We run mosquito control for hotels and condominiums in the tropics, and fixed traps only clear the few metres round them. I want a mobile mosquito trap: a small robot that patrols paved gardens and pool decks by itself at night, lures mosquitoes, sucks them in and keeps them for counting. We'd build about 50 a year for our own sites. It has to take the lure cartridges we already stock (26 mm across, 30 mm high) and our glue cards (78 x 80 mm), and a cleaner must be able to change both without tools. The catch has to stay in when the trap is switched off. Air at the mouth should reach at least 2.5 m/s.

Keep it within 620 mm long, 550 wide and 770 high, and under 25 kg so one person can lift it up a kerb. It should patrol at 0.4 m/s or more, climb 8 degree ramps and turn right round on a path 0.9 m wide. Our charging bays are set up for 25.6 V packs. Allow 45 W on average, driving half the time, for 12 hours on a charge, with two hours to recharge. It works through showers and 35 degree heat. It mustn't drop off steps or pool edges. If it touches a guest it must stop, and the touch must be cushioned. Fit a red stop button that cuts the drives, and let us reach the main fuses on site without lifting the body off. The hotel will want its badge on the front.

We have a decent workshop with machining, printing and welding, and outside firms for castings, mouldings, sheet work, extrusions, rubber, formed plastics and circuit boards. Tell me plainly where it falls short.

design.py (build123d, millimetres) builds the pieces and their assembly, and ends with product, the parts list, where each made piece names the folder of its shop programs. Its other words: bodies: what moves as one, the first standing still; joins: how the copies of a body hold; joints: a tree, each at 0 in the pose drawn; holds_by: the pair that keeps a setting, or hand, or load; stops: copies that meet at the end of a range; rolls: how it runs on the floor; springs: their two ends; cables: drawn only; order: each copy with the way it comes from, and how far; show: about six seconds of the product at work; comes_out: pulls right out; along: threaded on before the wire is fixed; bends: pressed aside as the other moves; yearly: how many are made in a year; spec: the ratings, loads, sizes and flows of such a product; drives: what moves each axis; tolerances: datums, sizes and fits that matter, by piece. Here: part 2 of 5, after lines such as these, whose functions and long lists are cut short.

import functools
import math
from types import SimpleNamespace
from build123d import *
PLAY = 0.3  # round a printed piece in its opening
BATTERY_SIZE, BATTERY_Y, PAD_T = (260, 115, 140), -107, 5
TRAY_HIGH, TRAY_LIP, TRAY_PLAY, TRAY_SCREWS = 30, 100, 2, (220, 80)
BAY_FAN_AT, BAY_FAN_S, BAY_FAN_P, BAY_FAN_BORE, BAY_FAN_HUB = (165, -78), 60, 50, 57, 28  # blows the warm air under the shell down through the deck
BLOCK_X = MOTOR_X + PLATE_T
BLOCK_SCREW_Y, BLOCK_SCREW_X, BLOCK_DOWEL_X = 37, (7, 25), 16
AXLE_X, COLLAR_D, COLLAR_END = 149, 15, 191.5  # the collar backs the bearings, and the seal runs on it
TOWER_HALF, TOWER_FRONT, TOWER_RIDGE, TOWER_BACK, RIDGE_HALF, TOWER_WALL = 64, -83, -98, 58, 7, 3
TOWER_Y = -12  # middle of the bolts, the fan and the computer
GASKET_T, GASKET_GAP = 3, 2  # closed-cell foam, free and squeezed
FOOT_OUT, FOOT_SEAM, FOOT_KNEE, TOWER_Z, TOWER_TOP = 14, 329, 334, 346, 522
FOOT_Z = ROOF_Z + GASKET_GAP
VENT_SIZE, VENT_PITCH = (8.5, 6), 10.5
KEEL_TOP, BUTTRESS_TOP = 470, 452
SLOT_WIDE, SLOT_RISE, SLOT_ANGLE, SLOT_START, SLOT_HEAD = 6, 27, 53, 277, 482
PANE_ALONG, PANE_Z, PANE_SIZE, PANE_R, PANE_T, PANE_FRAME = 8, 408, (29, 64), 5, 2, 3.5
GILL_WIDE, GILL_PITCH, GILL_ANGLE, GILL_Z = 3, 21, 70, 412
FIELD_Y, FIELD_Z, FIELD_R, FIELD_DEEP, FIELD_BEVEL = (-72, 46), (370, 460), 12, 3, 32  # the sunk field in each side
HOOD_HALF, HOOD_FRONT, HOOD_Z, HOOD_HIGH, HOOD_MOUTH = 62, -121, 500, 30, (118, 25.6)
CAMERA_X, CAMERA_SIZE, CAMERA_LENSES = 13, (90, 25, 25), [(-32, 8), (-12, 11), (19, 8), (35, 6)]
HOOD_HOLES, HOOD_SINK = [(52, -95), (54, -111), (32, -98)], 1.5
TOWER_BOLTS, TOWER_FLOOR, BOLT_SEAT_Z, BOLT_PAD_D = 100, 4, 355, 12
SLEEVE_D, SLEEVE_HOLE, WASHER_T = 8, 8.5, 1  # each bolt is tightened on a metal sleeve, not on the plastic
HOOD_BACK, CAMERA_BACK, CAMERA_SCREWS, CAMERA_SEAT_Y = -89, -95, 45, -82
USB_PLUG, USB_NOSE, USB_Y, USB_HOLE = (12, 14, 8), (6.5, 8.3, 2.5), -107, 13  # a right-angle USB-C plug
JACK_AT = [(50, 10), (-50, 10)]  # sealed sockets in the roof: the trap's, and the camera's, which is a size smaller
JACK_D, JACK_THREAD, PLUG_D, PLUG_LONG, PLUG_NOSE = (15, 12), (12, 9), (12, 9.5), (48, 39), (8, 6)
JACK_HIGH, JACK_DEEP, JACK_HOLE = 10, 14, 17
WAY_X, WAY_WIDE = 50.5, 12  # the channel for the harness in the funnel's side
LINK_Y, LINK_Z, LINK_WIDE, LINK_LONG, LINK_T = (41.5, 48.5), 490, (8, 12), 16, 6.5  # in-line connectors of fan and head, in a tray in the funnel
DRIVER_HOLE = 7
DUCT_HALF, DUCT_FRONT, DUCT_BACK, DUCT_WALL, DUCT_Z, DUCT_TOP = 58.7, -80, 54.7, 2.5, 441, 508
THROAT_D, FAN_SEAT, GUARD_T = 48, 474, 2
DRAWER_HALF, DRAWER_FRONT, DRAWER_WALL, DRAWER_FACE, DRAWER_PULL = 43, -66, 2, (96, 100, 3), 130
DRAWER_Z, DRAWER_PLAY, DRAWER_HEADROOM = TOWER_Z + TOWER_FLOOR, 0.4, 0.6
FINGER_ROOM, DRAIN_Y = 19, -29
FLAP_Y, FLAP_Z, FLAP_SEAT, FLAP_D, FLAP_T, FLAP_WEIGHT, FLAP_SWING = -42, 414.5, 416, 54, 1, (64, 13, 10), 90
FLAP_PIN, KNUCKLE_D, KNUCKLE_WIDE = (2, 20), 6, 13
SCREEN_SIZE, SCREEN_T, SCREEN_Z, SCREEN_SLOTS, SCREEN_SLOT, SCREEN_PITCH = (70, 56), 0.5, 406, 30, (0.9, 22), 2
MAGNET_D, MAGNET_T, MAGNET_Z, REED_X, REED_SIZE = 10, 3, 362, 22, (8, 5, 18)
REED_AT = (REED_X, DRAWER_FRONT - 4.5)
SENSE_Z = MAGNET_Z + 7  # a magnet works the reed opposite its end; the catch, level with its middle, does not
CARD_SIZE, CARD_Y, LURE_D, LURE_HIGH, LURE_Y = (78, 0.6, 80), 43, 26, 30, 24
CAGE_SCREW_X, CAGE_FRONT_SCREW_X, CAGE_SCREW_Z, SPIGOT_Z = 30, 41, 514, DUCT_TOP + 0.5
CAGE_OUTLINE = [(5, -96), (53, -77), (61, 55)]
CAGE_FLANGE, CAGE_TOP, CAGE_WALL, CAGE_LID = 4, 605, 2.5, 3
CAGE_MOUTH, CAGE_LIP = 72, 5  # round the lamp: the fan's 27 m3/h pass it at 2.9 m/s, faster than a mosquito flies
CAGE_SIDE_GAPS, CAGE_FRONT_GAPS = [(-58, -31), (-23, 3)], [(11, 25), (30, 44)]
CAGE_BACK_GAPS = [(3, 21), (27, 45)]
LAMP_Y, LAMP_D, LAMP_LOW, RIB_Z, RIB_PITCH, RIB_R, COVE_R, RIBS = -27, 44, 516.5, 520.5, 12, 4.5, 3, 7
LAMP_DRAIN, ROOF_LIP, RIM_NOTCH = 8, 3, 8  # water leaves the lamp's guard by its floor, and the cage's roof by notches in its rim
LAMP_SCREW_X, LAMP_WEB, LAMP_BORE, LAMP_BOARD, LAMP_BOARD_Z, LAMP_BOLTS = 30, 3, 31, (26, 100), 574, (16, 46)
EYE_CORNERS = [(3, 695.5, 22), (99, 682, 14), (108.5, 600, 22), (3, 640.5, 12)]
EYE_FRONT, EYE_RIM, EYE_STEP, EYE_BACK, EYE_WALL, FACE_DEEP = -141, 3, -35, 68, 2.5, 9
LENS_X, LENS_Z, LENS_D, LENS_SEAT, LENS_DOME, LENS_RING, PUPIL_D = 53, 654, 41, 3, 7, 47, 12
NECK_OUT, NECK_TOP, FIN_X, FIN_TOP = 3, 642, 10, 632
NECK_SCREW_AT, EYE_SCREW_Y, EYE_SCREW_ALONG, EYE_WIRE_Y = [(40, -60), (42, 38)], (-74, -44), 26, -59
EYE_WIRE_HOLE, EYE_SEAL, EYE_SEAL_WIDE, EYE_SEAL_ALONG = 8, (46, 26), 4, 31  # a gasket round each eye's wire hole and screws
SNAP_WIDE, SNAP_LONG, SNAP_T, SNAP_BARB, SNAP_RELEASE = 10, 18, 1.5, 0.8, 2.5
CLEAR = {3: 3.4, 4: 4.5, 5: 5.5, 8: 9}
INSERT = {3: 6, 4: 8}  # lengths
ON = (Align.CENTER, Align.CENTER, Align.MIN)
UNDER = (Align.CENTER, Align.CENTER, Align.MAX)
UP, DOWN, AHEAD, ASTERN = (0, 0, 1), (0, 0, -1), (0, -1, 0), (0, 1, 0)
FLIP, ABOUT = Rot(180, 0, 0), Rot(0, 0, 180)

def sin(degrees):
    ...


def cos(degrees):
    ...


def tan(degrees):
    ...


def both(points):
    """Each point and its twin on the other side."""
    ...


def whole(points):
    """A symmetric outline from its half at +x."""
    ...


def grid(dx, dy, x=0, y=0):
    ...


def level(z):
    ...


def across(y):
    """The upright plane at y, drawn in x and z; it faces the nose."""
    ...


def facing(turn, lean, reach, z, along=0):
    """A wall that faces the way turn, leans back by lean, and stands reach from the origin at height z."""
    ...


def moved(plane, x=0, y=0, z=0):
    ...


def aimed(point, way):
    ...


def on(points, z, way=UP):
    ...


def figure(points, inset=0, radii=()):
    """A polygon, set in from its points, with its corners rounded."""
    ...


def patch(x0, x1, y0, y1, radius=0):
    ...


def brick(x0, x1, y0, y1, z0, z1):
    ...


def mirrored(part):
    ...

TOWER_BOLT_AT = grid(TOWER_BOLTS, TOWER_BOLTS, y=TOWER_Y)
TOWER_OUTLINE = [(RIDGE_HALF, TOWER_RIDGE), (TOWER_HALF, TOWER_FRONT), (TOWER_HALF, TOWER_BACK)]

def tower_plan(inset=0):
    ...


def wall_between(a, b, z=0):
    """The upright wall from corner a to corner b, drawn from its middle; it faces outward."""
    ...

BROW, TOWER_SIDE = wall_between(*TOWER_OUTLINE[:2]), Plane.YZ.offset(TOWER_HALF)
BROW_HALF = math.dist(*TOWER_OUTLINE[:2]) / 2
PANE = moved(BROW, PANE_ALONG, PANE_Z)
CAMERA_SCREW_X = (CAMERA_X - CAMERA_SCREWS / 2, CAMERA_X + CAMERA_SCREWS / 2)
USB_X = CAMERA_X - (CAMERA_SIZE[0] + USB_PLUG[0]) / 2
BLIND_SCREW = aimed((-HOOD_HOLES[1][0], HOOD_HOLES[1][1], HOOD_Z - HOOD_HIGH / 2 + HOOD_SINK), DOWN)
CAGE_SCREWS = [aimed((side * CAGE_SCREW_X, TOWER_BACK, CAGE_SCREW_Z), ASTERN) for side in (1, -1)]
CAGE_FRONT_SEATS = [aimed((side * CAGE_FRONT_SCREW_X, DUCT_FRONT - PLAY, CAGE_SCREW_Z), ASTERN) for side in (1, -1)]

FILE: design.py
@functools.cache
def tower_body():
    """The solid inside the skin of column and foot, with the keel in front and a buttress at each rear corner."""
    toe = TOWER_RIDGE - FOOT_OUT
    with BuildPart() as body:
        loft([level(FOOT_Z) * tower_plan(-FOOT_OUT - 1), level(FOOT_KNEE) * tower_plan(-FOOT_OUT), level(TOWER_Z) * tower_plan(-1)], ruled=True)
        extrude(level(TOWER_Z) * tower_plan(), TOWER_TOP - TOWER_Z)
        loft([level(FOOT_KNEE) * figure(whole([(4, toe + 0.5), (8, TOWER_RIDGE + 2)])), level(KEEL_TOP) * figure(whole([(2, TOWER_RIDGE + 0.5), (4, TOWER_RIDGE + 2)]))])
        for side in (1, -1):
            corner = Plane((side * (TOWER_HALF - 3), TOWER_BACK - 3, 0), (side, 1, 0), (1, -side, 0))
            extrude(corner * figure([(0, FOOT_KNEE), (1.4 * FOOT_OUT + 1, FOOT_KNEE), (0, BUTTRESS_TOP + 20)]), 3, both=True)
    return body.part


def make_column_foot():
    corners = whole(TOWER_OUTLINE)
    slope = math.degrees(math.atan((FOOT_OUT - 1) / (TOWER_Z - FOOT_KNEE)))
    vents = [wall_between(a, b, (FOOT_KNEE + TOWER_Z) / 2).location * Pos(0, 0, (FOOT_OUT + 1) / 2) * Rot(-slope, 0, 0) for a, b in zip(corners, corners[1:])]
    with BuildPart() as foot:
        add(tower_body())
        split(bisect_by=level(TOWER_Z), keep=Keep.BOTTOM)
        loft([level(FOOT_Z + TOWER_WALL) * tower_plan(TOWER_WALL - FOOT_OUT), level(FOOT_KNEE - 1) * tower_plan(TOWER_WALL - FOOT_OUT), level(TOWER_Z) * tower_plan(TOWER_WALL)], ruled=True, mode=Mode.SUBTRACT)
        with BuildSketch(*vents):
            with GridLocations(VENT_PITCH, 0, 4, 1):
                Rectangle(*VENT_SIZE)
        extrude(amount=5, both=True, mode=Mode.SUBTRACT)
        extrude(level(FOOT_SEAM) * (tower_plan(-FOOT_OUT - 2) - tower_plan(-FOOT_OUT)), 0.8, dir=UP, mode=Mode.SUBTRACT)
        # Inside: a boss for each bolt's sleeve, with a pad that limits the gasket's squeeze, a collar round each socket, and two drains
        with Locations(*on(JACK_AT, FOOT_Z)):
            Cylinder(JACK_HOLE / 2 + 2, TOWER_WALL + 5, align=ON)
            Hole(JACK_HOLE / 2)
        with Locations(*on(TOWER_BOLT_AT, FOOT_Z)):
            Cylinder(7, TOWER_Z - FOOT_Z, align=ON)
            Cylinder(BOLT_PAD_D / 2, GASKET_GAP, align=UNDER)
            Hole(SLEEVE_HOLE / 2)
        with Locations(*both([(CAGE_SCREW_X, TOWER_BACK + FOOT_OUT, FOOT_Z + TOWER_WALL)])):
            Box(8, 12, 3, align=ON, mode=Mode.SUBTRACT)
    return foot.part


def brow_slots():
    """The chevron slots of one front face."""
    with BuildSketch() as slots:
        with Locations(*[(-BROW_HALF, z) for z in range(SLOT_START, SLOT_HEAD, SLOT_RISE)]):
            Rectangle(300, SLOT_WIDE, rotation=SLOT_ANGLE)
        add(patch(1 - BROW_HALF, BROW_HALF - 4, DRAWER_Z + 0.5, SLOT_HEAD), mode=Mode.INTERSECT)
        with Locations((PANE_ALONG, PANE_Z)):
            Rectangle(PANE_SIZE[0] + 2 * PANE_FRAME + 3, PANE_SIZE[1] + 2 * PANE_FRAME + 3, mode=Mode.SUBTRACT)
        add([face for face in slots.faces() if face.area < 25], mode=Mode.SUBTRACT)
    return slots.sketch


def side_field(inset=0, bevel=0):
    """The sunk field of one side, in y and z; its rear wall is a wide bevel."""
    return patch(FIELD_Y[0] + inset, FIELD_Y[1] - max(inset, bevel), FIELD_Z[0] + inset, FIELD_Z[1] - inset, FIELD_R - inset)


def side_slots():
    """The gills of one side, broken by the rim of its sunk field."""
    with BuildSketch() as slots:
        with Locations((TOWER_Y, GILL_Z)):
            with GridLocations(GILL_PITCH, 0, 10, 1):
                Rectangle(400, GILL_WIDE, rotation=GILL_ANGLE)
        add(patch(FIELD_Y[0] - 1, FIELD_Y[1] + 1, DRAWER_Z + 2, TOWER_TOP - 6), mode=Mode.INTERSECT)
        add(side_field(-2) - side_field(FIELD_DEEP + 1, FIELD_BEVEL + 1), mode=Mode.SUBTRACT)
        add([face for face in slots.faces() if face.area < 20], mode=Mode.SUBTRACT)
    return slots.sketch


def duct_plan(inset=0):
    return patch(inset - DUCT_HALF, DUCT_HALF - inset, DUCT_FRONT + inset, DUCT_BACK - inset, 5 - inset / 2)


def make_column():
    with BuildPart() as frames:  # on the left; the right is its mirror
        with BuildSketch(PANE):
            RectangleRounded(PANE_SIZE[0] + 2 * PANE_FRAME, PANE_SIZE[1] + 2 * PANE_FRAME, PANE_R + PANE_FRAME)
        extrude(amount=2)
        extrude(TOWER_SIDE.offset(-1) * side_field(-1), -FIELD_DEEP - 1, dir=TOWER_SIDE.z_dir)
    with BuildPart() as cuts:
        extrude(BROW.offset(0.1) * brow_slots(), -TOWER_WALL - 0.2, dir=BROW.z_dir)
        extrude(TOWER_SIDE.offset(0.1) * side_slots(), -FIELD_DEEP - 2.2, dir=TOWER_SIDE.z_dir)
        with BuildSketch(PANE.offset(1 - PANE_T)):
            RectangleRounded(PANE_SIZE[0] + 2 * PLAY, PANE_SIZE[1] + 2 * PLAY, PANE_R + PLAY)
        extrude(amount=5)
        with BuildSketch(PANE):
            RectangleRounded(PANE_SIZE[0] - 4, PANE_SIZE[1] - 4, PANE_R - 2)
        extrude(amount=-TOWER_WALL - 0.1)
        loft([TOWER_SIDE * side_field(), TOWER_SIDE.offset(-FIELD_DEEP) * side_field(FIELD_DEEP, FIELD_BEVEL)])
        with BuildSketch(moved(TOWER_SIDE, -32, sum(FIELD_Z) / 2 - 6, -FIELD_DEEP)):  # the line across the field
            Rectangle(88, GILL_WIDE, rotation=-47)
        extrude(amount=-0.8)
    with BuildPart() as column:
        add(tower_body())
        split(bisect_by=level(TOWER_Z))
        extrude(level(DRAWER_Z) * tower_plan(TOWER_WALL), TOWER_TOP - DRAWER_Z, mode=Mode.SUBTRACT)
        add([frames.part, mirrored(frames.part)])
        add([cuts.part, mirrored(cuts.part)], mode=Mode.SUBTRACT)
        # Inside: the funnel's ledge, the camera's pad, the drawer's rails and stop, and the ways for air, rain and harness
        with BuildPart():
            extrude(level(DUCT_Z - 3) * tower_plan(TOWER_WALL - 0.5), 3)
            extrude(level(DUCT_Z - 3) * duct_plan(3), 3, mode=Mode.SUBTRACT)
        with BuildPart():
            extrude(level(HOOD_Z - HOOD_HIGH / 2 - 2) * tower_plan(1), TOWER_TOP - HOOD_Z + HOOD_HIGH / 2 + 2)
            split(bisect_by=across(DUCT_FRONT - PLAY))
        with BuildPart():
            extrude(level(TOWER_TOP - 6) * tower_plan(1), 6)
            extrude(level(TOWER_TOP - 6) * duct_plan(-PLAY), 6, mode=Mode.SUBTRACT)
        add(brick(-TOWER_HALF, TOWER_HALF, TOWER_RIDGE - 1, HOOD_BACK, HOOD_Z - HOOD_HIGH / 2, TOWER_TOP), mode=Mode.SUBTRACT)
        with Locations(*both([(DRAWER_HALF + DRAWER_PLAY + 1.4, -30, DRAWER_Z)])):
            Box(2.8, 46, 8, align=ON)
        add(brick(-REED_X - 9, REED_X + 9, DRAWER_FRONT - 9, DRAWER_FRONT, DRAWER_Z, MAGNET_Z + 10))
        with Locations(aimed((0, DRAWER_FRONT, MAGNET_Z), AHEAD)):
            Cylinder((MAGNET_D + PLAY) / 2, MAGNET_T, align=ON, mode=Mode.SUBTRACT)
        with Locations((*REED_AT, MAGNET_Z - REED_SIZE[2] / 2)):
            Box(REED_SIZE[0] + 2 * PLAY, REED_SIZE[1] + 2 * PLAY, 30, align=ON, mode=Mode.SUBTRACT)
        add(brick(-DRAWER_HALF - DRAWER_PLAY, DRAWER_HALF + DRAWER_PLAY, TOWER_BACK - 10, TOWER_BACK + 1, DRAWER_Z, DUCT_Z), mode=Mode.SUBTRACT)
        with BuildSketch(level(TOWER_Z)):
            with Locations(*JACK_AT):
                Circle(JACK_HOLE / 2)
            with Locations(*both([(54, -30)])):
                RectangleRounded(10, 40, 4)
            with Locations((0, DRAIN_Y)):
                RectangleRounded(*SCREEN_SIZE, 4)
            with Locations((0, -84)):
                RectangleRounded(50, 8, 3)
        extrude(amount=TOWER_FLOOR, mode=Mode.SUBTRACT)
        with Locations(*on(TOWER_BOLT_AT, TOWER_Z)):  # raised seats keep rain out of the bolts' holes
            Cylinder(BOLT_PAD_D / 2 + 0.5, BOLT_SEAT_Z - TOWER_Z, align=ON)
            Cylinder(SLEEVE_HOLE / 2, BOLT_SEAT_Z - TOWER_Z, align=ON, mode=Mode.SUBTRACT)
        with Locations(*on(TOWER_BOLT_AT, BOLT_SEAT_Z)):  # the washers pass the ledge
            Cylinder(BOLT_PAD_D / 2 + 0.5, DUCT_Z - BOLT_SEAT_Z, align=ON, mode=Mode.SUBTRACT)
        with Locations(*[aimed((x, HOOD_BACK, HOOD_Z), ASTERN) for x in CAMERA_SCREW_X]):
            Cylinder(CLEAR[3] / 2, 20, align=ON, mode=Mode.SUBTRACT)
            with Locations((0, 0, CAMERA_SEAT_Y - HOOD_BACK)):  # sunk heads, and holes in the back wall for their driver
                Cylinder(DRIVER_HOLE / 2, 200, align=ON, mode=Mode.SUBTRACT)
        with Locations(aimed((USB_X, DUCT_FRONT, HOOD_Z), ASTERN)):
            Cylinder(USB_HOLE / 2, 30, mode=Mode.SUBTRACT)
        add(brick(USB_X - 3, USB_X + 3, DUCT_FRONT - 6.5, DUCT_FRONT + 4, DUCT_Z - 3, HOOD_Z), mode=Mode.SUBTRACT)  # the camera's lead drops in front of the funnel
        with Locations(*CAGE_SCREWS):
            Cylinder((CLEAR[3] + PLAY) / 2, 10, mode=Mode.SUBTRACT)
        with Locations(*CAGE_FRONT_SEATS):
            Cylinder(2, INSERT[3] + 1, align=UNDER, mode=Mode.SUBTRACT)
            Cylinder(DRIVER_HOLE / 2, 200, align=ON, mode=Mode.SUBTRACT)
    return column.part


PANE_LINES = [((-12, z - 12 * tan(SLOT_ANGLE)), (12, z + 12 * tan(SLOT_ANGLE))) for z in (-13, 13)]


def make_pane():
    """Smoked acrylic, with the chevrons carried on across it as engraved lines."""
    with BuildPart() as pane:
        with BuildSketch():
            RectangleRounded(*PANE_SIZE, PANE_R)
        extrude(amount=PANE_T)
        with BuildSketch(level(PANE_T)):
            for a, b in PANE_LINES:
                SlotCenterPoint(((a[0] + b[0]) / 2, (a[1] + b[1]) / 2), b, 0.3)
        extrude(amount=-0.3, mode=Mode.SUBTRACT)
    return pane.part


def make_camera_hood():
    low, high = HOOD_Z - HOOD_HIGH / 2, HOOD_Z + HOOD_HIGH / 2
    with BuildPart() as hood:
        loft([across(HOOD_FRONT) * patch(-HOOD_HALF, HOOD_HALF, low, high, 6), across(CAMERA_BACK - 4) * patch(-HOOD_HALF, HOOD_HALF, low, TOWER_TOP, 6),
              across(TOWER_FRONT) * patch(-HOOD_HALF, HOOD_HALF, low, TOWER_TOP, 6)], ruled=True)
        with BuildPart(mode=Mode.SUBTRACT):  # it fits round the column's front
            extrude(level(low) * tower_plan(-PLAY), 50)
            split(bisect_by=across(HOOD_BACK), keep=Keep.BOTTOM)
        with BuildSketch(across(CAMERA_BACK)):
            with Locations((0, HOOD_Z)):
                SlotOverall(*HOOD_MOUTH)
        extrude(amount=40, mode=Mode.SUBTRACT)
        with Locations(*on(both(HOOD_HOLES), high - 0.5)):
            Cylinder(2, 10, align=ON, mode=Mode.SUBTRACT)
        with Locations(*on(both(HOOD_HOLES[1:2]), low)):
            Cylinder(3, HOOD_SINK, align=ON, mode=Mode.SUBTRACT)
        with Locations(BLIND_SCREW):
            Cylinder(CLEAR[3] / 2, 10, align=UNDER, mode=Mode.SUBTRACT)
        for x, d in [(USB_X, USB_HOLE), *[(x, CLEAR[3]) for x in CAMERA_SCREW_X]]:
            with Locations(aimed((x, CAMERA_BACK, HOOD_Z), ASTERN)):
                Cylinder(d / 2, 15, align=ON, mode=Mode.SUBTRACT)
    return hood.part


def make_camera_blind():
    """Closes the hood's mouth beside the camera, over its plug; one screw from below holds it."""
    with BuildPart() as blind:
        with BuildSketch(across(CAMERA_BACK)):
            with Locations((0, HOOD_Z)):
                SlotOverall(HOOD_MOUTH[0] - 2 * PLAY, HOOD_MOUTH[1] - 2 * PLAY)
            with Locations((CAMERA_X + 10, HOOD_Z)):
                SlotOverall(CAMERA_SIZE[0] + 20 + 2 * PLAY, HOOD_MOUTH[1] + 4, mode=Mode.SUBTRACT)
        extrude(amount=CAMERA_SIZE[2])
        add(brick(USB_X - USB_PLUG[0] / 2 - 3, 0, CAMERA_BACK - CAMERA_SIZE[2] + 2, CAMERA_BACK, HOOD_Z - 7, HOOD_Z + 7), mode=Mode.SUBTRACT)
        with Locations(BLIND_SCREW):
            Cylinder(1.15, 11, align=UNDER, mode=Mode.SUBTRACT)
    return blind.part


# ---------------------------------------------------------------- Cage, lamp and head

def cage_plan(inset=0):
    return figure(whole(CAGE_OUTLINE), inset, [0, *[4 - inset / 2] * 4])


LAMP_SCREW_AT = both([(LAMP_SCREW_X, LAMP_Y)])
CAGE_ROOF = CAGE_TOP - CAGE_LID
CAGE_WIRE_AT, CAGE_WIRE_HOLE, CAGE_FRONT_GRIP = (-47, 24), 10, 3


def make_cage():
    low = TOWER_TOP + CAGE_FLANGE
    with BuildPart() as bars:
        extrude(level(low) * cage_plan(), CAGE_TOP - low)
        extrude(level(low) * cage_plan(CAGE_WALL), CAGE_ROOF - low, mode=Mode.SUBTRACT)
        gaps = [brick(-TOWER_HALF, TOWER_HALF, a, b, low, CAGE_ROOF) for a, b in CAGE_SIDE_GAPS]
        for a, b in CAGE_FRONT_GAPS:
            gaps += [brick(x, x + b - a, TOWER_RIDGE, TOWER_FRONT + 10, low, CAGE_ROOF) for x in (a, -b)]
        for a, b in CAGE_BACK_GAPS:
            gaps += [brick(x, x + b - a, TOWER_BACK - 10, TOWER_BACK, low, CAGE_ROOF) for x in (a, -b)]
        add(gaps, mode=Mode.SUBTRACT)
    with BuildPart() as cage:
        extrude(level(TOWER_TOP) * tower_plan(), CAGE_FLANGE)
        chamfer(cage.edges().group_by(Axis.Z)[-1], 1)
        add(bars.part)
        with Locations(*on(both([(56, 14), (49, -72)]) + [(0, -92)], low)):  # stiff uprights behind the bars
            Cylinder(3.5, CAGE_ROOF - low, align=ON)
        # The lips that keep run-off out of the mouth and the lamp, the spigot, the rim that centres the neck
        with Locations((0, LAMP_Y, low)):
            Cylinder(CAGE_MOUTH / 2 + 2, CAGE_LIP, align=ON)
        extrude(level(SPIGOT_Z) * duct_plan(), TOWER_TOP - SPIGOT_Z)
        extrude(level(SPIGOT_Z) * duct_plan(DUCT_WALL), TOWER_TOP - SPIGOT_Z, mode=Mode.SUBTRACT)
        for at, d in [((0, LAMP_Y), CAGE_MOUTH), (CAGE_WIRE_AT, CAGE_WIRE_HOLE), *[(at, DRIVER_HOLE) for at in both(NECK_SCREW_AT)]]:
            with Locations((*at, TOWER_TOP)):
                Cylinder(d / 2, CAGE_FLANGE + CAGE_LIP, align=ON, mode=Mode.SUBTRACT)
        extrude(level(CAGE_TOP) * (cage_plan(EYE_WALL - NECK_OUT + 1) - cage_plan(CAGE_WALL)), 2, dir=UP)
        with Locations((0, LAMP_Y, CAGE_TOP)):
            Box(2 * TOWER_HALF, RIM_NOTCH, 2, align=ON, mode=Mode.SUBTRACT)
            Box(RIM_NOTCH, 4 * TOWER_HALF, 2, align=ON, mode=Mode.SUBTRACT)
            Cylinder(LAMP_D / 2 - 1, ROOF_LIP, align=ON)
        holes = [((0, LAMP_Y), LAMP_D - 6), (CAGE_WIRE_AT, CAGE_WIRE_HOLE), *[(at, CLEAR[3]) for at in both(NECK_SCREW_AT) + LAMP_SCREW_AT]]
        for at, d in holes:
            with Locations((*at, CAGE_ROOF)):
                Cylinder(d / 2, CAGE_LID + ROOF_LIP, align=ON, mode=Mode.SUBTRACT)
        with Locations(*[place * Pos(0, 0, DUCT_BACK - TOWER_BACK) for place in CAGE_SCREWS]):
            Box(11, 11, 2 * DUCT_WALL + 1, align=UNDER)
            Cylinder(CLEAR[3] / 2, 20, mode=Mode.SUBTRACT)
        with BuildSketch(*[place * Pos(0, 0, DUCT_BACK - TOWER_BACK - 3) for place in CAGE_SCREWS]):
            RegularPolygon(2.9, 6, major_radius=False)
        extrude(amount=-5, mode=Mode.SUBTRACT)
        with Locations(*CAGE_FRONT_SEATS):
            Box(11, 11, CAGE_FRONT_GRIP, align=ON)
            Cylinder((CLEAR[3] + PLAY) / 2, 20, mode=Mode.SUBTRACT)
            with Locations((0, 0, CAGE_FRONT_GRIP)):
                Cylinder(DRIVER_HOLE / 2, 200, align=ON, mode=Mode.SUBTRACT)
    return cage.part


LAMP_BOLT_Z, LAMP_TOP, LAMP_FLOOR = LAMP_BOARD_Z + LAMP_BOLTS[1], CAGE_ROOF - CAGE_LID, 4
RIB_CIRCLE = LAMP_D / 2 - RIB_R  # the radius on which the ribs' centres lie; each cove touches the ribs beside it
COVE_CIRCLE = RIB_CIRCLE + math.sqrt((RIB_R + COVE_R) ** 2 - (RIB_PITCH / 2) ** 2)


def make_lamp_guard():
    """A ribbed cup of clear, UV-passing acrylic: it spreads the light, and keeps the rain off the lamp boards. The fan draws a little air through its drain, and dries it."""
    touch = RIB_CIRCLE + (COVE_CIRCLE - RIB_CIRCLE) * RIB_R / (RIB_R + COVE_R)
    ribs = [RIB_Z + k * RIB_PITCH for k in range(RIBS)]
    with BuildPart() as guard:
        with BuildSketch(Plane.XZ):
            add(patch(0, touch, RIB_Z, ribs[-1] + RIB_PITCH / 2))
            with Locations(*[(RIB_CIRCLE, z) for z in ribs]):
                Circle(RIB_R)
            with Locations(*[(COVE_CIRCLE, z + RIB_PITCH / 2) for z in ribs]):
                Circle(COVE_R, mode=Mode.SUBTRACT)
            add([patch(0, RIB_CIRCLE, LAMP_LOW, RIB_Z), patch(0, COVE_CIRCLE - COVE_R, ribs[-1], LAMP_TOP)])
            add(patch(0, LAMP_D, LAMP_LOW, LAMP_TOP), mode=Mode.INTERSECT)
            add(patch(0, LAMP_BORE / 2, LAMP_LOW + LAMP_FLOOR, LAMP_TOP), mode=Mode.SUBTRACT)
        revolve(axis=Axis.Z)
        with Locations((0, 0, LAMP_LOW)):
            Cylinder(LAMP_DRAIN / 2, LAMP_FLOOR, align=ON, mode=Mode.SUBTRACT)
    return guard.part


def make_lamp_carrier():
    """Hangs under the cage's roof, with a spigot for the guard and a web that holds a lamp board toward the gaps of each flank. All of it."""
    with BuildPart() as carrier:
        with BuildSketch(level(LAMP_TOP)):
            SlotCenterToCenter(2 * LAMP_SCREW_X, 10)
            Circle(LAMP_D / 2)
            with Locations(*both([(LAMP_SCREW_X, 0)])):
                Circle(CLEAR[3] / 2, mode=Mode.SUBTRACT)
        extrude(amount=CAGE_LID)
        with Locations((0, 0, LAMP_TOP)):
            Cylinder(LAMP_BORE / 2 - 0.2, 4, align=UNDER)
            Hole(LAMP_BORE / 2 - 1.7)
            Box(LAMP_WEB, LAMP_BORE - 2, 2 * CAGE_LID)
        with Locations((0, 0, LAMP_BOARD_Z)):
            Box(LAMP_WEB, *LAMP_BOARD)
        with Locations(*[aimed((0, side * LAMP_BOLTS[0] / 2, LAMP_BOLT_Z), (1, 0, 0)) for side in (1, -1)]):
            Cylinder(CLEAR[3] / 2, 10, mode=Mode.SUBTRACT)
    return carrier.part


def eye_outline(inset=0):
    return figure([corner[:2] for corner in EYE_CORNERS], inset, [corner[2] - inset for corner in EYE_CORNERS])


def eye_wall(k, y=0):
    """The eye's wall from corner k to the next, drawn from its middle; it faces outward."""
    a, b = (Vector(x, y, z) for x, z, _ in (EYE_CORNERS[k], EYE_CORNERS[k + 1]))
    return Plane((a + b) / 2, b - a, (b - a).cross(Vector(ASTERN)))


EYE_MOUTH = EYE_FRONT + EYE_RIM
FACE_Y = EYE_FRONT + FACE_DEEP
EYE_UNDER = eye_wall(2)
EYE_SEATS = [moved(EYE_UNDER, EYE_SCREW_ALONG, y) for y in EYE_SCREW_Y]
EYE_WIRE = moved(EYE_UNDER, EYE_SCREW_ALONG + 8, EYE_WIRE_Y)
EYE_GROOVE = moved(EYE_UNDER, EYE_SEAL_ALONG, EYE_WIRE_Y, GASKET_GAP).location * Rot(180, 0, 90)  # its floor, in the neck's roof
SNAPS = [moved(eye_wall(k, FACE_Y + EYE_WALL), z=-EYE_WALL) for k in (0, 2)]
LENS_Y = FACE_Y - 2
LED_Y = FACE_Y + EYE_WALL + 4


@functools.cache
def eye_body(wall=0):
    with BuildPart() as body:
        extrude(across(EYE_MOUTH) * eye_outline(wall), EYE_MOUTH - EYE_STEP + wall, dir=AHEAD)
        extrude(across(EYE_STEP - wall) * eye_outline(wall + EYE_WALL), EYE_STEP - EYE_BACK, dir=AHEAD)
    return body.part


@functools.cache
def make_left_eye():
    with BuildPart() as eye:
        add(eye_body())
        fillet(eye.edges().group_by(Axis.Y)[-1], 2)
        add(eye_body(EYE_WALL), mode=Mode.SUBTRACT)
        with BuildSketch(moved(eye_wall(1, (EYE_STEP + EYE_BACK) / 2 - 6), -13, 0, -EYE_WALL)):  # grooves on the outer side
            with GridLocations(6, 0, 5, 1):
                SlotOverall(66, 2, rotation=90)
        extrude(amount=-0.8, mode=Mode.SUBTRACT)
        with BuildSketch(moved(EYE_UNDER, 2, EYE_MOUTH + 18)):  # and under the front
            with GridLocations(10, 0, 6, 1):
                SlotOverall(26, 3, rotation=90)
        extrude(amount=-0.8, mode=Mode.SUBTRACT)
        with Locations(*EYE_SEATS):
            Cylinder(5, INSERT[3] + 5, align=UNDER)
            Cylinder(2, INSERT[3] + 3, align=UNDER, mode=Mode.SUBTRACT)
        with Locations(EYE_WIRE):  # a collar keeps what runs down inside out of the wire hole
            Cylinder(EYE_WIRE_HOLE / 2 + 2, EYE_WALL + ROOF_LIP, align=UNDER)
            Cylinder(EYE_WIRE_HOLE / 2, EYE_WALL + ROOF_LIP, align=UNDER, mode=Mode.SUBTRACT)
        with Locations(*[moved(snap, 0, SNAP_LONG - 1 - PLAY) for snap in SNAPS]):
            Box(SNAP_WIDE + 1, 6, 2 * (SNAP_BARB + PLAY), mode=Mode.SUBTRACT)
        with Locations(moved(SNAPS[1], 0, SNAP_LONG - 2.5)):  # a pin frees the lower barb here
            Cylinder(SNAP_RELEASE / 2, EYE_WALL, align=ON, mode=Mode.SUBTRACT)
    return eye.part


def make_right_eye():
    return mirrored(make_left_eye())


@functools.cache
def make_left_face():
    arm = [(-1, -PLAY), (SNAP_LONG - 4, -PLAY), (SNAP_LONG - 4, SNAP_BARB), (SNAP_LONG - 3, SNAP_BARB), (SNAP_LONG, -0.6), (SNAP_LONG, -PLAY - SNAP_T), (-1, -PLAY - SNAP_T)]
    with BuildPart() as face:
        extrude(across(EYE_MOUTH) * eye_outline(), EYE_RIM, dir=AHEAD)
        fillet(face.edges().group_by(Axis.Y)[0], 1)
        extrude(across(EYE_MOUTH) * eye_outline(EYE_WALL + PLAY), FACE_Y + EYE_WALL - EYE_MOUTH, dir=ASTERN)
        loft([across(EYE_FRONT) * eye_outline(3.5), across(FACE_Y) * eye_outline(5.5)], mode=Mode.SUBTRACT)
        with Locations(aimed((LENS_X, LENS_Y, LENS_Z), AHEAD)):
            with Locations((0, 0, LENS_Y - FACE_Y)):
                Cylinder(LENS_RING / 2, FACE_Y - LENS_Y + LENS_SEAT, align=ON)
            Cylinder(LENS_D / 2 + PLAY, 10, align=ON, mode=Mode.SUBTRACT)
            Cylinder(5, LED_Y - LENS_Y, align=UNDER)  # the diode's holder
            Cylinder(2.65, 30, mode=Mode.SUBTRACT)
        for snap in SNAPS:
            extrude(Plane(snap.origin, snap.y_dir, snap.x_dir) * figure(arm), SNAP_WIDE / 2, both=True)
    return face.part


def make_right_face():
    return mirrored(make_left_face())


LENS_R = ((LENS_D / 2) ** 2 + LENS_DOME ** 2) / (2 * LENS_DOME)
PUPIL_RISE = 0.5


def make_lens():
    with BuildPart() as lens:
        with BuildSketch(Plane.XZ):
            with BuildLine():
                Polyline((0, LENS_SEAT + LENS_DOME), (0, 0), (LENS_D / 2, 0), (LENS_D / 2, LENS_SEAT))
                RadiusArc((0, LENS_SEAT + LENS_DOME), (LENS_D / 2, LENS_SEAT), LENS_R)
            make_face()
        revolve(axis=Axis.Z)
        Cylinder(PUPIL_D / 2, LENS_SEAT + LENS_DOME + PUPIL_RISE, align=ON)
    return lens.part


def eye_seal_outline(inset=0):
    x, y = (size / 2 - inset for size in EYE_SEAL)
    return patch(-x, x, -y, y, 7 - inset)


def make_eye_gasket():
    """Lies in a groove in the neck's roof."""
    with BuildPart() as gasket:
        extrude(eye_seal_outline() - eye_seal_outline(EYE_SEAL_WIDE), GASKET_T, dir=UP)
    return gasket.part


def make_neck():
    front = CAGE_OUTLINE[0][1] - NECK_OUT
    with BuildPart() as room:
        extrude(level(CAGE_TOP) * cage_plan(EYE_WALL - NECK_OUT), NECK_TOP - CAGE_TOP)
        with Locations(*on(both(NECK_SCREW_AT), CAGE_TOP)):  # bosses
            Cylinder(4.5, NECK_TOP - CAGE_TOP, align=ON, mode=Mode.SUBTRACT)
        split(bisect_by=EYE_UNDER.offset(TOWER_WALL))
        extrude(EYE_GROOVE * eye_seal_outline(-2.5), TOWER_WALL, dir=EYE_UNDER.z_dir, mode=Mode.SUBTRACT)  # the roof is thicker under the gasket
        split(bisect_by=Plane.YZ)
    with BuildPart() as neck:
        extrude(level(CAGE_TOP) * cage_plan(-NECK_OUT), NECK_TOP - CAGE_TOP)
        loft([level(z) * patch(FIN_X - half, FIN_X + half, front - proud, front + 4) for z, half, proud in ((CAGE_TOP, 2.5, 4), (FIN_TOP, 1, -1))])  # a fin each side of the middle
        split(bisect_by=Plane.YZ)
        add([eye_body(), room.part], mode=Mode.SUBTRACT)
        extrude(EYE_GROOVE * (eye_seal_outline(-PLAY) - eye_seal_outline(EYE_SEAL_WIDE + PLAY)), GASKET_GAP, dir=-EYE_UNDER.z_dir, mode=Mode.SUBTRACT)
        for planes, d in ((EYE_SEATS, CLEAR[3]), ([EYE_WIRE], EYE_WIRE_HOLE)):
            with Locations(*planes):
                Cylinder(d / 2, GASKET_GAP + TOWER_WALL, align=ON, mode=Mode.SUBTRACT)
        with Locations(*on(both(NECK_SCREW_AT), CAGE_TOP)):
            Cylinder(2, INSERT[3] + 3, align=ON, mode=Mode.SUBTRACT)
        mirror(about=Plane.YZ)
    return neck.part


# ---------------------------------------------------------------- Catalogue units

CASTOR_D = 75  # wheel diameter
CASTOR_W = 25  # tread width
CASTOR_H = 100  # total height, floor to plate top
CASTOR_PL = 77  # plate length
CASTOR_PW = 67  # plate width
CASTOR_PT = 2.5  # plate thickness
CASTOR_HX = 61.5  # bolt holes apart, along the plate's length
CASTOR_HY = 51.5  # bolt holes apart, along its width
CASTOR_HOLE = 8.2  # bolt hole
CASTOR_OFF = 30  # axle behind the swivel axis
CASTOR_HUB = 32  # hub length, between the fork's legs
CASTOR_AXLE = 8  # axle bolt
CASTOR_T = 2.5  # fork sheet thickness
CASTOR_RACE = 50  # diameter of the swivel bearing
CASTOR_RH = 9  # height of the swivel bearing


def make_castor_plate():
    with BuildPart() as plate:
        with Locations((0, 0, -CASTOR_PT / 2)):
            Box(CASTOR_PL, CASTOR_PW, CASTOR_PT)
        fillet(plate.edges().filter_by(Axis.Z), 2.5 * CASTOR_PT)
        with GridLocations(CASTOR_HX, CASTOR_HY, 2, 2):
            Hole(CASTOR_HOLE / 2)
        with Locations((0, 0, -CASTOR_PT)):  # upper ball race
            Cone(0.36 * CASTOR_RACE, 0.46 * CASTOR_RACE, 0.45 * CASTOR_RH, rotation=(180, 0, 0), align=(Align.CENTER, Align.CENTER, Align.MIN))
        floor = CASTOR_PT + CASTOR_RH + CASTOR_T
        with Locations((0, 0, -floor / 2 - 0.2)):  # king pin, riveted under the fork
            Cylinder(CASTOR_AXLE / 2 + 1, floor + 0.4)
        with Locations((0, 0, -floor - 0.2)):
            Cone(0.8 * CASTOR_AXLE + 1, 0.6 * CASTOR_AXLE, 0.3 * CASTOR_AXLE, rotation=(180, 0, 0), align=(Align.CENTER, Align.CENTER, Align.MIN))
        Cylinder(0.8 * CASTOR_AXLE, CASTOR_PT, mode=Mode.SUBTRACT)  # the pin's head lies sunk in the plate
    return plate.part

def make_castor_fork():
    top, axle = -CASTOR_PT - CASTOR_RH, CASTOR_D / 2 - CASTOR_H
    with BuildPart() as fork:
        with BuildSketch(Plane.YZ):  # bent sheet: a crown and two legs
            with Locations((0, top - CASTOR_H)):
                RectangleRounded(CASTOR_HUB + 2 * CASTOR_T, 2 * CASTOR_H, 2.5 * CASTOR_T)
                RectangleRounded(CASTOR_HUB, 2 * CASTOR_H - 2 * CASTOR_T, 1.5 * CASTOR_T, mode=Mode.SUBTRACT)
        extrude(amount=2 * CASTOR_D, both=True)
        with BuildSketch(Plane.XZ):  # outline from the side
            with Locations((-CASTOR_OFF, axle)):
                Circle(1.3 * CASTOR_AXLE)
            with Locations((0, top - CASTOR_RH / 2)):
                Rectangle(CASTOR_RACE, CASTOR_RH)
            make_hull()
        extrude(amount=CASTOR_D, both=True, mode=Mode.INTERSECT)
        with Locations((0, 0, top)):  # lower ball race
            Cone(CASTOR_RACE / 2, 0.46 * CASTOR_RACE, 0.5 * CASTOR_RH, align=(Align.CENTER, Align.CENTER, Align.MIN))
        with Locations((0, 0, top)):
            Cylinder(CASTOR_AXLE / 2 + 1.1, 3 * CASTOR_RH, mode=Mode.SUBTRACT)
        with Locations(Location((-CASTOR_OFF, 0, axle), (90, 0, 0))):
            Cylinder(CASTOR_AXLE / 2, CASTOR_HUB + 2 * CASTOR_T + 1.6 * CASTOR_AXLE)
        for side in (-1, 1):  # bolt head and nut
            with BuildSketch(Plane((-CASTOR_OFF, side * (CASTOR_HUB / 2 + CASTOR_T), axle), (1, 0, 0), (0, side, 0))):
                RegularPolygon(0.8 * CASTOR_AXLE, 6, major_radius=False)
            extrude(amount=0.65 * CASTOR_AXLE)
    return fork.part


def make_castor_wheel():
    with BuildPart() as wheel:
        with Locations(Location((-CASTOR_OFF, 0, CASTOR_D / 2 - CASTOR_H), (90, 0, 0))):
            Cylinder(CASTOR_D / 2, CASTOR_W)
        fillet(wheel.edges().filter_by(GeomType.CIRCLE), 0.16 * CASTOR_W)
        for side in (-1, 1):
            with Locations(Location((-CASTOR_OFF, side * CASTOR_W / 2, CASTOR_D / 2 - CASTOR_H), (90, 0, 0))):
                Cylinder(0.38 * CASTOR_D, 0.06 * CASTOR_W, mode=Mode.SUBTRACT)  # the rim lies in from the tread
                Cylinder(0.33 * CASTOR_D, 0.6 * CASTOR_W, mode=Mode.SUBTRACT)
        with Locations(Location((-CASTOR_OFF, 0, CASTOR_D / 2 - CASTOR_H), (90, 0, 0))):
            Cylinder(0.9 * CASTOR_AXLE + 2, CASTOR_HUB - 0.4)
            Cylinder(CASTOR_AXLE / 2 + 0.1, 2 * CASTOR_HUB, mode=Mode.SUBTRACT)
    return wheel.part


FAN_S = 92  # side of the square frame
FAN_T = 25  # depth of the frame
FAN_P = 82.5  # pitch of the four screw holes
FAN_HOLE = 4.3  # screw hole
FAN_FL = 4  # thickness of each of the two flanges
FAN_BORE = 88.2  # air duct's inner diameter
FAN_HUB = 37  # rotor hub's diameter
FAN_BLADES = 7  # blades
FAN_ARMS = 4  # struts that hold the motor
FAN_ARM = 3  # depth of the struts
FAN_WIRE = 1.4  # lead's outer diameter


def make_fan_frame(side=FAN_S, pitch=FAN_P, bore=FAN_BORE, hub=FAN_HUB, ribbed=False):
    with BuildPart() as frame:
        with BuildSketch(Plane.XY, Plane.XY.offset(FAN_T - FAN_FL)):
            RectangleRounded(side, side, (side - pitch) * 0.42)
        extrude(amount=FAN_FL)
        with Locations((0, 0, FAN_T / 2)):
            Cylinder(side / 2 - 0.2, FAN_T)
            Cylinder(bore / 2, FAN_T, mode=Mode.SUBTRACT)
        with Locations((0, 0, FAN_ARM / 2)):
            Cylinder(hub / 2, FAN_ARM)  # motor's base, with the circuit board inside
        reach = (bore + 1 - hub) / 2 + 1
        for k in range(FAN_ARMS):
            with Locations(Location((0, 0, 0), (0, 0, 360 / FAN_ARMS * k - 90)) * Location((hub / 2 - 1 + reach / 2, 0, FAN_ARM / 2))):
                Box(reach, 2 * FAN_WIRE + 1.4, FAN_ARM)
        with Locations(*on(grid(pitch, pitch), FAN_T / 2)):
            if ribbed:
                Cylinder(FAN_HOLE / 2 + 1.8, FAN_T)  # a tube between the flanges bears the screw
            Cylinder(FAN_HOLE / 2, FAN_T, mode=Mode.SUBTRACT)
        with Locations((0, -hub / 2 + 1 - side / 2, FAN_WIRE / 2)):
            Box(2 * FAN_WIRE + 0.1, side, FAN_WIRE + 0.1, mode=Mode.SUBTRACT)  # the leads' channel, out through the flange
    return frame.part


def make_fan_rotor(side=FAN_S, bore=FAN_BORE, hub=FAN_HUB, leans=(48, 28)):
    low, high = FAN_ARM + 0.4, FAN_T - 0.5
    tall, tip = high - low - 0.8, bore / 2 - 0.012 * side - 0.1
    with BuildPart() as blade:
        for r, lean in zip((hub / 2 - 0.6, tip + 2), leans):
            half = tall / sin(lean) / 2 * 0.94
            with BuildSketch(Plane((r, 0, (low + high) / 2), (0, cos(lean), sin(lean)), (1, 0, 0))):
                with BuildLine():
                    ThreePointArc((-half, 0), (0, half * 0.14 + 0.5 + side / 150), (half, 0))
                    ThreePointArc((half, 0), (0, half * 0.14), (-half, 0))
                make_face()
        loft()
        with Locations((0, 0, (low + high) / 2)):
            Cylinder(tip, high - low, mode=Mode.INTERSECT)
    with BuildPart() as rotor:
        with Locations((0, 0, (low + high) / 2)):
            Cylinder(hub / 2, high - low)
        fillet(rotor.edges().group_by(Axis.Z)[-1], hub * 0.04)
        for k in range(FAN_BLADES):
            add(blade.part.rotate(Axis.Z, 360 / FAN_BLADES * k))
    return rotor.part


STOP_D = 22  # threaded body in the hole
STOP_COLLAR = 29.5  # collar diameter
STOP_COLLAR_H = 11  # collar height
STOP_HEAD = 40  # mushroom head diameter
STOP_HEAD_H = 19  # head height
STOP_RISE = 39  # head's top above the panel, without a key
STOP_TRAVEL = 5  # travel to the latch
STOP_PANEL = 2  # panel thickness that it is drawn for
STOP_MAX_PANEL = 5  # thickest panel
STOP_NUT = 29  # fixing ring diameter
STOP_NUT_H = 6  # fixing ring height
STOP_DEEP = 47  # depth behind the panel's front, without solder tabs
STOP_BLOCK_W = 10  # width of one contact block
STOP_BLOCK_L = 38  # length of the contact blocks
STOP_BLOCKS = 2  # contact blocks side by side
STOP_SCREW = 5.5  # head of a terminal screw, turned from behind


def make_stop_body():
    with BuildPart() as body:
        Cylinder(STOP_COLLAR / 2, STOP_COLLAR_H, align=(Align.CENTER, Align.CENTER, Align.MIN))
        fillet(body.edges().group_by(Axis.Z)[-1], 1.2)
        Cylinder(STOP_D / 2, STOP_MAX_PANEL + STOP_NUT_H + 2, rotation=(180, 0, 0), align=(Align.CENTER, Align.CENTER, Align.MIN))
        with Locations((0, 0, STOP_COLLAR_H)):
            Cylinder(0.41 * STOP_D + 0.15, 2 * STOP_TRAVEL + 2, mode=Mode.SUBTRACT)  # the head's stem slides here
    return body.part


def make_stop_head():
    with BuildPart() as head:
        with Locations((0, 0, STOP_RISE - STOP_HEAD_H / 2)):
            Cylinder(STOP_HEAD / 2, STOP_HEAD_H)
        fillet(head.edges().group_by(Axis.Z)[-1], 0.5 * STOP_HEAD_H)
        fillet(head.edges().group_by(Axis.Z)[0], 1.5)
        with Locations((0, 0, STOP_COLLAR_H - 0.8)):
            Cylinder(0.41 * STOP_D, STOP_RISE - STOP_COLLAR_H - 2, align=(Align.CENTER, Align.CENTER, Align.MIN))
        with BuildSketch(Plane.XY.offset(STOP_RISE)):  # arrows that show the way to turn
            for a in (0, 120, 240):
                SlotArc(CenterArc((0, 0), 0.19 * STOP_HEAD, a, 60), 0.035 * STOP_HEAD)
                with Locations(Location((0.19 * STOP_HEAD * math.cos(math.radians(a)), 0.19 * STOP_HEAD * math.sin(math.radians(a)), 0), (0, 0, a + 30))):
                    RegularPolygon(0.07 * STOP_HEAD, 3)
        extrude(amount=-0.7, mode=Mode.SUBTRACT)
    return head.part


def make_stop_nut():
    with BuildPart() as nut:
        with Locations((0, 0, -STOP_PANEL - STOP_NUT_H / 2)):
            Cylinder(STOP_NUT / 2, STOP_NUT_H)
            with PolarLocations(STOP_NUT / 2, 12):
                Cylinder(0.05 * STOP_NUT, STOP_NUT_H, mode=Mode.SUBTRACT)
            Cylinder(STOP_D / 2, STOP_NUT_H, mode=Mode.SUBTRACT)
    return nut.part


def make_stop_contacts():
    top = -STOP_MAX_PANEL - STOP_NUT_H - 2
    with BuildPart() as contacts:
        with Locations((0, 0, top - 3)):
            Box(STOP_COLLAR, STOP_COLLAR, 6)  # coupling on the body's end
        fillet(contacts.edges().filter_by(Axis.Z), 2)
        with Locations((0, 0, (top - 6 - STOP_DEEP) / 2)):
            with GridLocations(STOP_BLOCK_W, 0, STOP_BLOCKS, 1):
                Box(STOP_BLOCK_W - 0.3, STOP_BLOCK_L, STOP_DEEP + top - 6)
        with GridLocations(STOP_BLOCK_W, STOP_BLOCK_L, STOP_BLOCKS, 2):
            with Locations((0, 0, 8 - STOP_DEEP)):
                Box(4.5, 12, 4.5, mode=Mode.SUBTRACT)  # the wire goes in at the block's end
        with GridLocations(STOP_BLOCK_W, STOP_BLOCK_L - 10, STOP_BLOCKS, 2):
            with Locations((0, 0, -STOP_DEEP)):
                Cylinder(STOP_SCREW / 2 + 0.5, 6, mode=Mode.SUBTRACT)
            with Locations((0, 0, 2.2 - STOP_DEEP)):
                Cylinder(STOP_SCREW / 2, 2.4)  # terminal screw, sunk
            with Locations((0, 0, 1 - STOP_DEEP)):
                Box(STOP_SCREW, 1, 1.6, mode=Mode.SUBTRACT)
    return contacts.part


SEAL_D = COLLAR_D  # shaft diameter
SEAL_OD = 24  # outer diameter, of the housing's bore
SEAL_W = 7  # width
SEAL_DUST = 1  # dust lips: 0 for type A, 1 for type AS


def make_seal():
    r, h, w = SEAL_D / 2, (SEAL_OD - SEAL_D) / 2, SEAL_W  # h is the room between shaft and housing
    ring = [(0.93, 0), (1, 0.1), (1, 0.9), (0.93, 1), (0.76, 1), (0.72, 0.95), (0.72, 0.28)]
    # the lip touches the shaft at 0.72 of the width: steep (45 deg) on the oil side, shallow (25 deg) on the air side
    lip = [(0.3, 0.28), (0.25, 0.42), (0.3, 0.56), (0.3, 0.76), (0.36, 0.8), (0.36, 0.88), (0.3, 0.95), (0.23, 0.95), (0, 0.72), (0.205, 0.28), (0.22, 0)]
    with BuildPart() as seal:
        with BuildSketch(Plane.XZ):
            with BuildLine():
                Polyline(*[(r + a * h, b * w) for a, b in ring], *[(r + a * w, b * w) for a, b in lip], close=True)
            make_face()
            with Locations((r + 0.34 * w, 0.66 * w)):
                Circle(0.07 * w)  # the garter spring, in its groove, a little to the air side of the edge
            if SEAL_DUST:
                with BuildLine():
                    Polyline(*[(r + a * w, b * w) for a, b in [(0.25, 0.02), (0.25, 0.2), (0, 0.1), (0, 0.04)]], close=True)
                make_face()
        revolve(axis=Axis.Z)
    return seal.part


KEY_B = 4  # width
KEY_H = 4  # height
KEY_L = 16  # length over the round ends
KEY_CHAMFER = 0.2  # chamfer of the long edges


def make_key():
    with BuildPart() as key:
        with BuildSketch():
            SlotOverall(KEY_L, KEY_B)
        extrude(amount=KEY_H)
        chamfer(key.faces().sort_by(Axis.Z)[0].edges() + key.faces().sort_by(Axis.Z)[-1].edges(), KEY_CHAMFER)
    return key.part


SHAFT_CLIP_T = 1  # ring thickness
SHAFT_CLIP_LUG = 3.3  # height of the lugs, across the ring
SHAFT_CLIP_B = 1.8  # ring's width opposite the gap
SHAFT_CLIP_HOLE = 1.7  # plier holes
SHAFT_CLIP_WIDE = 3.4  # width of a lug, along the ring
SHAFT_CLIP_GROOVE = 11.5  # groove diameter
SHAFT_CLIP_GAP = 3.3  # gap between the lugs, fitted


def make_shaft_clip():
    inner = SHAFT_CLIP_GROOVE / 2  # it sits on the groove's floor
    across = SHAFT_CLIP_GAP / 2 + SHAFT_CLIP_WIDE / 2  # from the middle to a plier hole
    with BuildPart() as ring:
        with BuildSketch() as flat:
            with Locations((0, 0.2 * SHAFT_CLIP_B)):
                Circle(inner + 0.8 * SHAFT_CLIP_B)  # off centre: the ring thins towards its lugs
            with Locations((-across, -0.6 * inner), (across, -0.6 * inner)):
                Rectangle(SHAFT_CLIP_WIDE, inner + SHAFT_CLIP_LUG, align=(Align.CENTER, Align.MAX))
            Circle(inner + SHAFT_CLIP_LUG, mode=Mode.INTERSECT)
            Circle(inner, mode=Mode.SUBTRACT)
            Rectangle(SHAFT_CLIP_GAP, inner + 2 * SHAFT_CLIP_LUG, align=(Align.CENTER, Align.MAX), mode=Mode.SUBTRACT)
            fillet(flat.vertices(), 0.15 * SHAFT_CLIP_B)
            down = math.sqrt((inner + SHAFT_CLIP_LUG - SHAFT_CLIP_HOLE) ** 2 - across**2)
            with Locations((-across, -down), (across, -down)):
                Circle(SHAFT_CLIP_HOLE / 2, mode=Mode.SUBTRACT)  # for the pliers
        extrude(amount=SHAFT_CLIP_T)
    return ring.part


BORE_CLIP_T = 1.2  # ring thickness
BORE_CLIP_LUG = 4.8  # height of the lugs, across the ring
BORE_CLIP_B = 2.9  # ring's width opposite the gap
BORE_CLIP_HOLE = 2  # plier holes
BORE_CLIP_GROOVE = 29.4  # groove diameter
BORE_CLIP_GAP = 5.4  # gap between the lugs, fitted


def make_bore_clip():
    outer = BORE_CLIP_GROOVE / 2  # it presses on the groove's floor
    reach, across = outer - BORE_CLIP_LUG + BORE_CLIP_HOLE, BORE_CLIP_GAP / 2 + BORE_CLIP_HOLE  # a plier hole from the middle of the ring, and of the gap
    turn = math.asin(across / reach)
    with BuildPart() as ring:
        with BuildSketch() as flat:
            Circle(outer + BORE_CLIP_B)
            with Locations((0, -0.2 * BORE_CLIP_B)):
                Circle(outer - 0.8 * BORE_CLIP_B, mode=Mode.SUBTRACT)  # off centre: the ring thins towards its lugs
            with Locations(Location((0, 0, 0), (0, 0, math.degrees(turn)))):
                with Locations((-BORE_CLIP_GAP / 4, -outer)):
                    Rectangle(2 * BORE_CLIP_HOLE + BORE_CLIP_GAP / 2, 2 * BORE_CLIP_LUG)
            mirror(about=Plane.YZ)
            Circle(outer, mode=Mode.INTERSECT)
            Rectangle(BORE_CLIP_GAP, 2 * outer, align=(Align.CENTER, Align.MAX), mode=Mode.SUBTRACT)
            fillet(flat.vertices(), 0.2 * BORE_CLIP_B)
            with Locations(*[(side * across, -reach * math.cos(turn)) for side in (-1, 1)]):
                Circle(BORE_CLIP_HOLE / 2, mode=Mode.SUBTRACT)  # for the pliers
        extrude(amount=BORE_CLIP_T)
    return ring.part


# ---------------------------------------------------------------- Trap

FAN_SCREW_AT = grid(FAN_P, FAN_P, y=TOWER_Y)
FAN_Z = FAN_SEAT + GASKET_GAP
GUARD_Z = FAN_Z + FAN_T


def make_funnel():
    """Lines the column's top, carries the fan, and leads its air into the drawer's lid."""
    way_y, tray = JACK_AT[0][1], LINK_Y[0] - LINK_T / 2 - PLAY
    with BuildPart() as funnel:
        extrude(level(DUCT_Z) * duct_plan(), DUCT_TOP - DUCT_Z)
        extrude(level(DUCT_Z + TOWER_WALL) * duct_plan(DUCT_WALL), DUCT_TOP - DUCT_Z, mode=Mode.SUBTRACT)
        with Locations((0, TOWER_Y, FAN_SEAT)):
            Cone(THROAT_D / 2 + 3, FAN_BORE / 2 + 1.5, FAN_SEAT - DUCT_Z, align=UNDER)
            Box(FAN_S, FAN_S, TOWER_WALL, align=UNDER)
            Cone(THROAT_D / 2, FAN_BORE / 2 - 1, FAN_SEAT - DUCT_Z, align=UNDER, mode=Mode.SUBTRACT)
        with Locations(*on(FAN_SCREW_AT, FAN_Z)):
            Cylinder(4.5, FAN_Z - DUCT_Z, align=UNDER)
            Cylinder(2.5, INSERT[4] + 3, align=UNDER, mode=Mode.SUBTRACT)
        for wall, mode in ((2, Mode.ADD), (0, Mode.SUBTRACT)):  # a channel, open to the outside, slides past the harness
            add(brick(WAY_X - wall, DUCT_HALF, way_y - WAY_WIDE / 2 - wall, way_y + WAY_WIDE / 2 + wall, DUCT_Z, DUCT_TOP), mode=mode)
        add(brick(-LINK_LONG - 2, LINK_LONG + 2, tray - 2, DUCT_BACK, LINK_Z - 2, LINK_Z + 2.5))
        add(brick(-LINK_LONG - PLAY, LINK_LONG + PLAY, tray, DUCT_BACK - DUCT_WALL, LINK_Z, LINK_Z + 2.5), mode=Mode.SUBTRACT)
        with Locations(*on(both([(WAY_X, -30)]), DUCT_Z)):  # rain drains beside the drawer
            Cylinder(2.5, TOWER_WALL, align=ON, mode=Mode.SUBTRACT)
    return funnel.part


def make_fan_pad():
    """Seals the fan to the funnel, between the four bosses that it is screwed to."""
    with BuildPart() as pad:
        with BuildSketch():
            RectangleRounded(FAN_S, FAN_S, 29)
        extrude(amount=GASKET_T)
        Hole(FAN_BORE / 2 - 1.5)
    return pad.part


def air_slots(radii, wide=7):
    """Curved slots that let air pass and keep a finger out."""
    with BuildSketch() as slots:
        for radius in radii:
            web = math.degrees((wide / 2 + 1.1) / radius)
            for turn in range(0, 360, 90):
                SlotArc(CenterArc((0, 0), radius, turn + web, 90 - 2 * web), wide)
    return slots.sketch


def make_guard(side, pitch, slots):
    with BuildPart() as guard:
        with BuildSketch():
            RectangleRounded(side, side, 4)
            with GridLocations(pitch, pitch, 2, 2):
                Circle(CLEAR[4] / 2, mode=Mode.SUBTRACT)
            add(slots, mode=Mode.SUBTRACT)
        extrude(amount=GUARD_T)
    return guard.part


def make_fan_guard():
    return make_guard(FAN_S, FAN_P, air_slots((21, 30, 39)))


def make_bay_fan_guard():
    """Keeps the shell's leads out of the blades when the shell is lowered on."""
    return make_guard(BAY_FAN_S, BAY_FAN_P, air_slots((17, 24.5), wide=5.5))


DRAWER_BACK, DRAWER_FLOOR = TOWER_BACK + 0.3, DRAWER_Z + DRAWER_WALL
LID_Z = DUCT_Z - DRAWER_HEADROOM - DRAWER_WALL
SCREENS = [facing(turn, 0, reach - DRAWER_WALL, SCREEN_Z, along).location * FLIP for turn, reach, along in ((0, DRAWER_HALF, -25), (180, DRAWER_HALF, 25), (-90, -DRAWER_FRONT, 0))]
SCREENS += [Pos(0, DRAIN_Y, DRAWER_FLOOR - SCREEN_T)]  # rain leaves by the one in the floor
DRAWER_MAGNETS = [aimed((x, DRAWER_FRONT, z), ASTERN) for x, z in ((0, MAGNET_Z), (REED_X, SENSE_Z))]


def drawer_plan(inset=0, back=DRAWER_BACK):
    return figure(whole([(DRAWER_HALF - inset, DRAWER_FRONT + inset), (DRAWER_HALF - inset, back)]), radii=[max(3 - inset, 1), 0, 0, max(3 - inset, 1)])


def make_drawer():
    middle, face, lip = (DRAWER_Z + DUCT_Z) / 2 + 2, DRAWER_FACE[2], DRAWER_FACE[2] + FINGER_ROOM
    pull = [(face, 23), (lip + 3, 16), (lip + 3, 1), (lip, 1), (lip, 13), (face, 16)]
    with BuildPart() as drawer:
        extrude(level(DRAWER_Z) * drawer_plan(), LID_Z - DRAWER_Z)
        extrude(level(DRAWER_FLOOR) * drawer_plan(DRAWER_WALL), LID_Z - DRAWER_FLOOR, mode=Mode.SUBTRACT)
        with BuildSketch(across(DRAWER_BACK)):
            with Locations((0, middle)):
                RectangleRounded(*DRAWER_FACE[:2], 6)
        extrude(amount=-face)
        extrude(Plane.YZ * figure([(DRAWER_BACK + y, middle + z) for y, z in pull]), 28, both=True)
        with BuildSketch(*SCREENS):
            RectangleRounded(SCREEN_SIZE[0] - 8, SCREEN_SIZE[1] - 8, 2)
        extrude(amount=-DRAWER_WALL, mode=Mode.SUBTRACT)
        with Locations(SCREENS[-1]):
            Box(SCREEN_SIZE[0] + 2 * PLAY, SCREEN_SIZE[1] + 2 * PLAY, SCREEN_T, align=ON, mode=Mode.SUBTRACT)
        add(brick(-REED_X - 9, REED_X + 9, DRAWER_FRONT, DRAWER_FRONT + 5, DRAWER_Z, SENSE_Z + 8))
        with Locations(*DRAWER_MAGNETS):
            Cylinder((MAGNET_D + PLAY) / 2, MAGNET_T, align=ON, mode=Mode.SUBTRACT)
        with Locations((0, LURE_Y, DRAWER_FLOOR)):  # the lure's cup, slit to drain
            Cylinder(LURE_D / 2 + DRAWER_WALL, 14, align=ON)
            Cylinder(LURE_D / 2 + PLAY, 14, align=ON, mode=Mode.SUBTRACT)
            Box(2 * LURE_D, 4, 14, align=ON, mode=Mode.SUBTRACT)
        with Locations(*both([(DRAWER_HALF - DRAWER_WALL - 3, CARD_Y, DRAWER_FLOOR)])):  # the card stands in two slots, where the flap throws the air
            Box(6, 4.4, 55, align=ON)
        with Locations((0, CARD_Y, DRAWER_FLOOR)):
            Box(CARD_SIZE[0] + 1, CARD_SIZE[1] + 0.8, CARD_SIZE[2], align=ON, mode=Mode.SUBTRACT)
    return drawer.part


def make_drawer_lid():
    """Comes out with the drawer and keeps the catch in; its throat hangs down into the drawer and ends in the flap's seat."""
    back, reach = DRAWER_BACK - PLAY, TOWER_Y - THROAT_D / 2 - FLAP_Y
    with BuildPart() as lid:
        extrude(level(LID_Z) * drawer_plan(back=back), DRAWER_WALL)
        extrude(level(LID_Z) * (drawer_plan(DRAWER_WALL + PLAY, back) - drawer_plan(2 * DRAWER_WALL, back - DRAWER_WALL)), 3, dir=DOWN)
        with BuildSketch(Plane.YZ.offset(KNUCKLE_WIDE / 2 + 0.5), Plane.YZ.offset(-FLAP_PIN[1] / 2)):  # the hinge's ears
            with Locations((FLAP_Y, FLAP_Z)):
                Circle(KNUCKLE_D / 2)
                add(figure([(0, 0), (2, 2), (reach + 1, 2), (reach + 1, 4.4), (0, KNUCKLE_D / 2)]))
                Circle(FLAP_PIN[0] / 2 + 0.05, mode=Mode.SUBTRACT)
        extrude(amount=(FLAP_PIN[1] - KNUCKLE_WIDE) / 2 - 0.5)
        with Locations((0, TOWER_Y, FLAP_SEAT)):
            Cylinder(THROAT_D / 2 + DRAWER_WALL, LID_Z - FLAP_SEAT, align=ON)
            Hole(THROAT_D / 2)
    return lid.part


def make_flap():
    """The fan's air swings it open; when the fan stops, its counterweight shuts it. It is drawn about its pin."""
    seat, reach = FLAP_SEAT - FLAP_Z, TOWER_Y - FLAP_Y
    collar = reach - THROAT_D / 2 - DRAWER_WALL  # the weight meets the lid's throat when the flap hangs straight down
    with BuildPart() as flap:
        with BuildSketch(level(seat)):
            with Locations((0, reach)):
                Circle(FLAP_D / 2)
            Rectangle(KNUCKLE_WIDE, reach, align=(Align.CENTER, Align.MIN))
        extrude(amount=-FLAP_T)
        with BuildSketch(Plane.YZ):
            Circle(KNUCKLE_D / 2)
            add(figure([(-6, -2.5), (0, -2.5), (14, seat - FLAP_T), (0, seat), (-6, seat)]))
            Circle(FLAP_PIN[0] / 2 + PLAY, mode=Mode.SUBTRACT)
        extrude(amount=KNUCKLE_WIDE / 2, both=True)
        with Locations((0, -5, collar)):
            Box(*FLAP_WEIGHT, align=(Align.CENTER, Align.MAX, Align.MAX))
        with Locations(aimed((0, 0, 0), (1, 0, 0))):
            Hole(FLAP_PIN[0] / 2 + PLAY)
    return flap.part


def make_screen():
    with BuildPart() as screen:
        with BuildSketch():
            RectangleRounded(*SCREEN_SIZE, 2)
            with GridLocations(SCREEN_PITCH, SCREEN_SLOT[1] + 2, SCREEN_SLOTS, 2):
                Rectangle(*SCREEN_SLOT, mode=Mode.SUBTRACT)
        extrude(amount=SCREEN_T)
    return screen.part


def make_foot_gasket():
    with BuildPart() as gasket:
        extrude(tower_plan(1 - FOOT_OUT), GASKET_T)
        extrude(tower_plan(28), GASKET_T, mode=Mode.SUBTRACT)
        for at, d in zip(JACK_AT, JACK_D):  # tight round each socket
            with Locations(at):
                Hole(d / 2 - 0.75)
        with Locations(*TOWER_BOLT_AT):
            Hole(BOLT_PAD_D / 2)
    return gasket.part


# ---------------------------------------------------------------- Frame

BLOCK_SCREW_AT = both([(BLOCK_X + x, side * BLOCK_SCREW_Y) for x in BLOCK_SCREW_X for side in (1, -1)])
BLOCK_DOWEL_AT = both([(BLOCK_X + BLOCK_DOWEL_X, side * BLOCK_SCREW_Y) for side in (1, -1)])
TRAY_SCREW_AT = grid(*TRAY_SCREWS, y=BATTERY_Y)
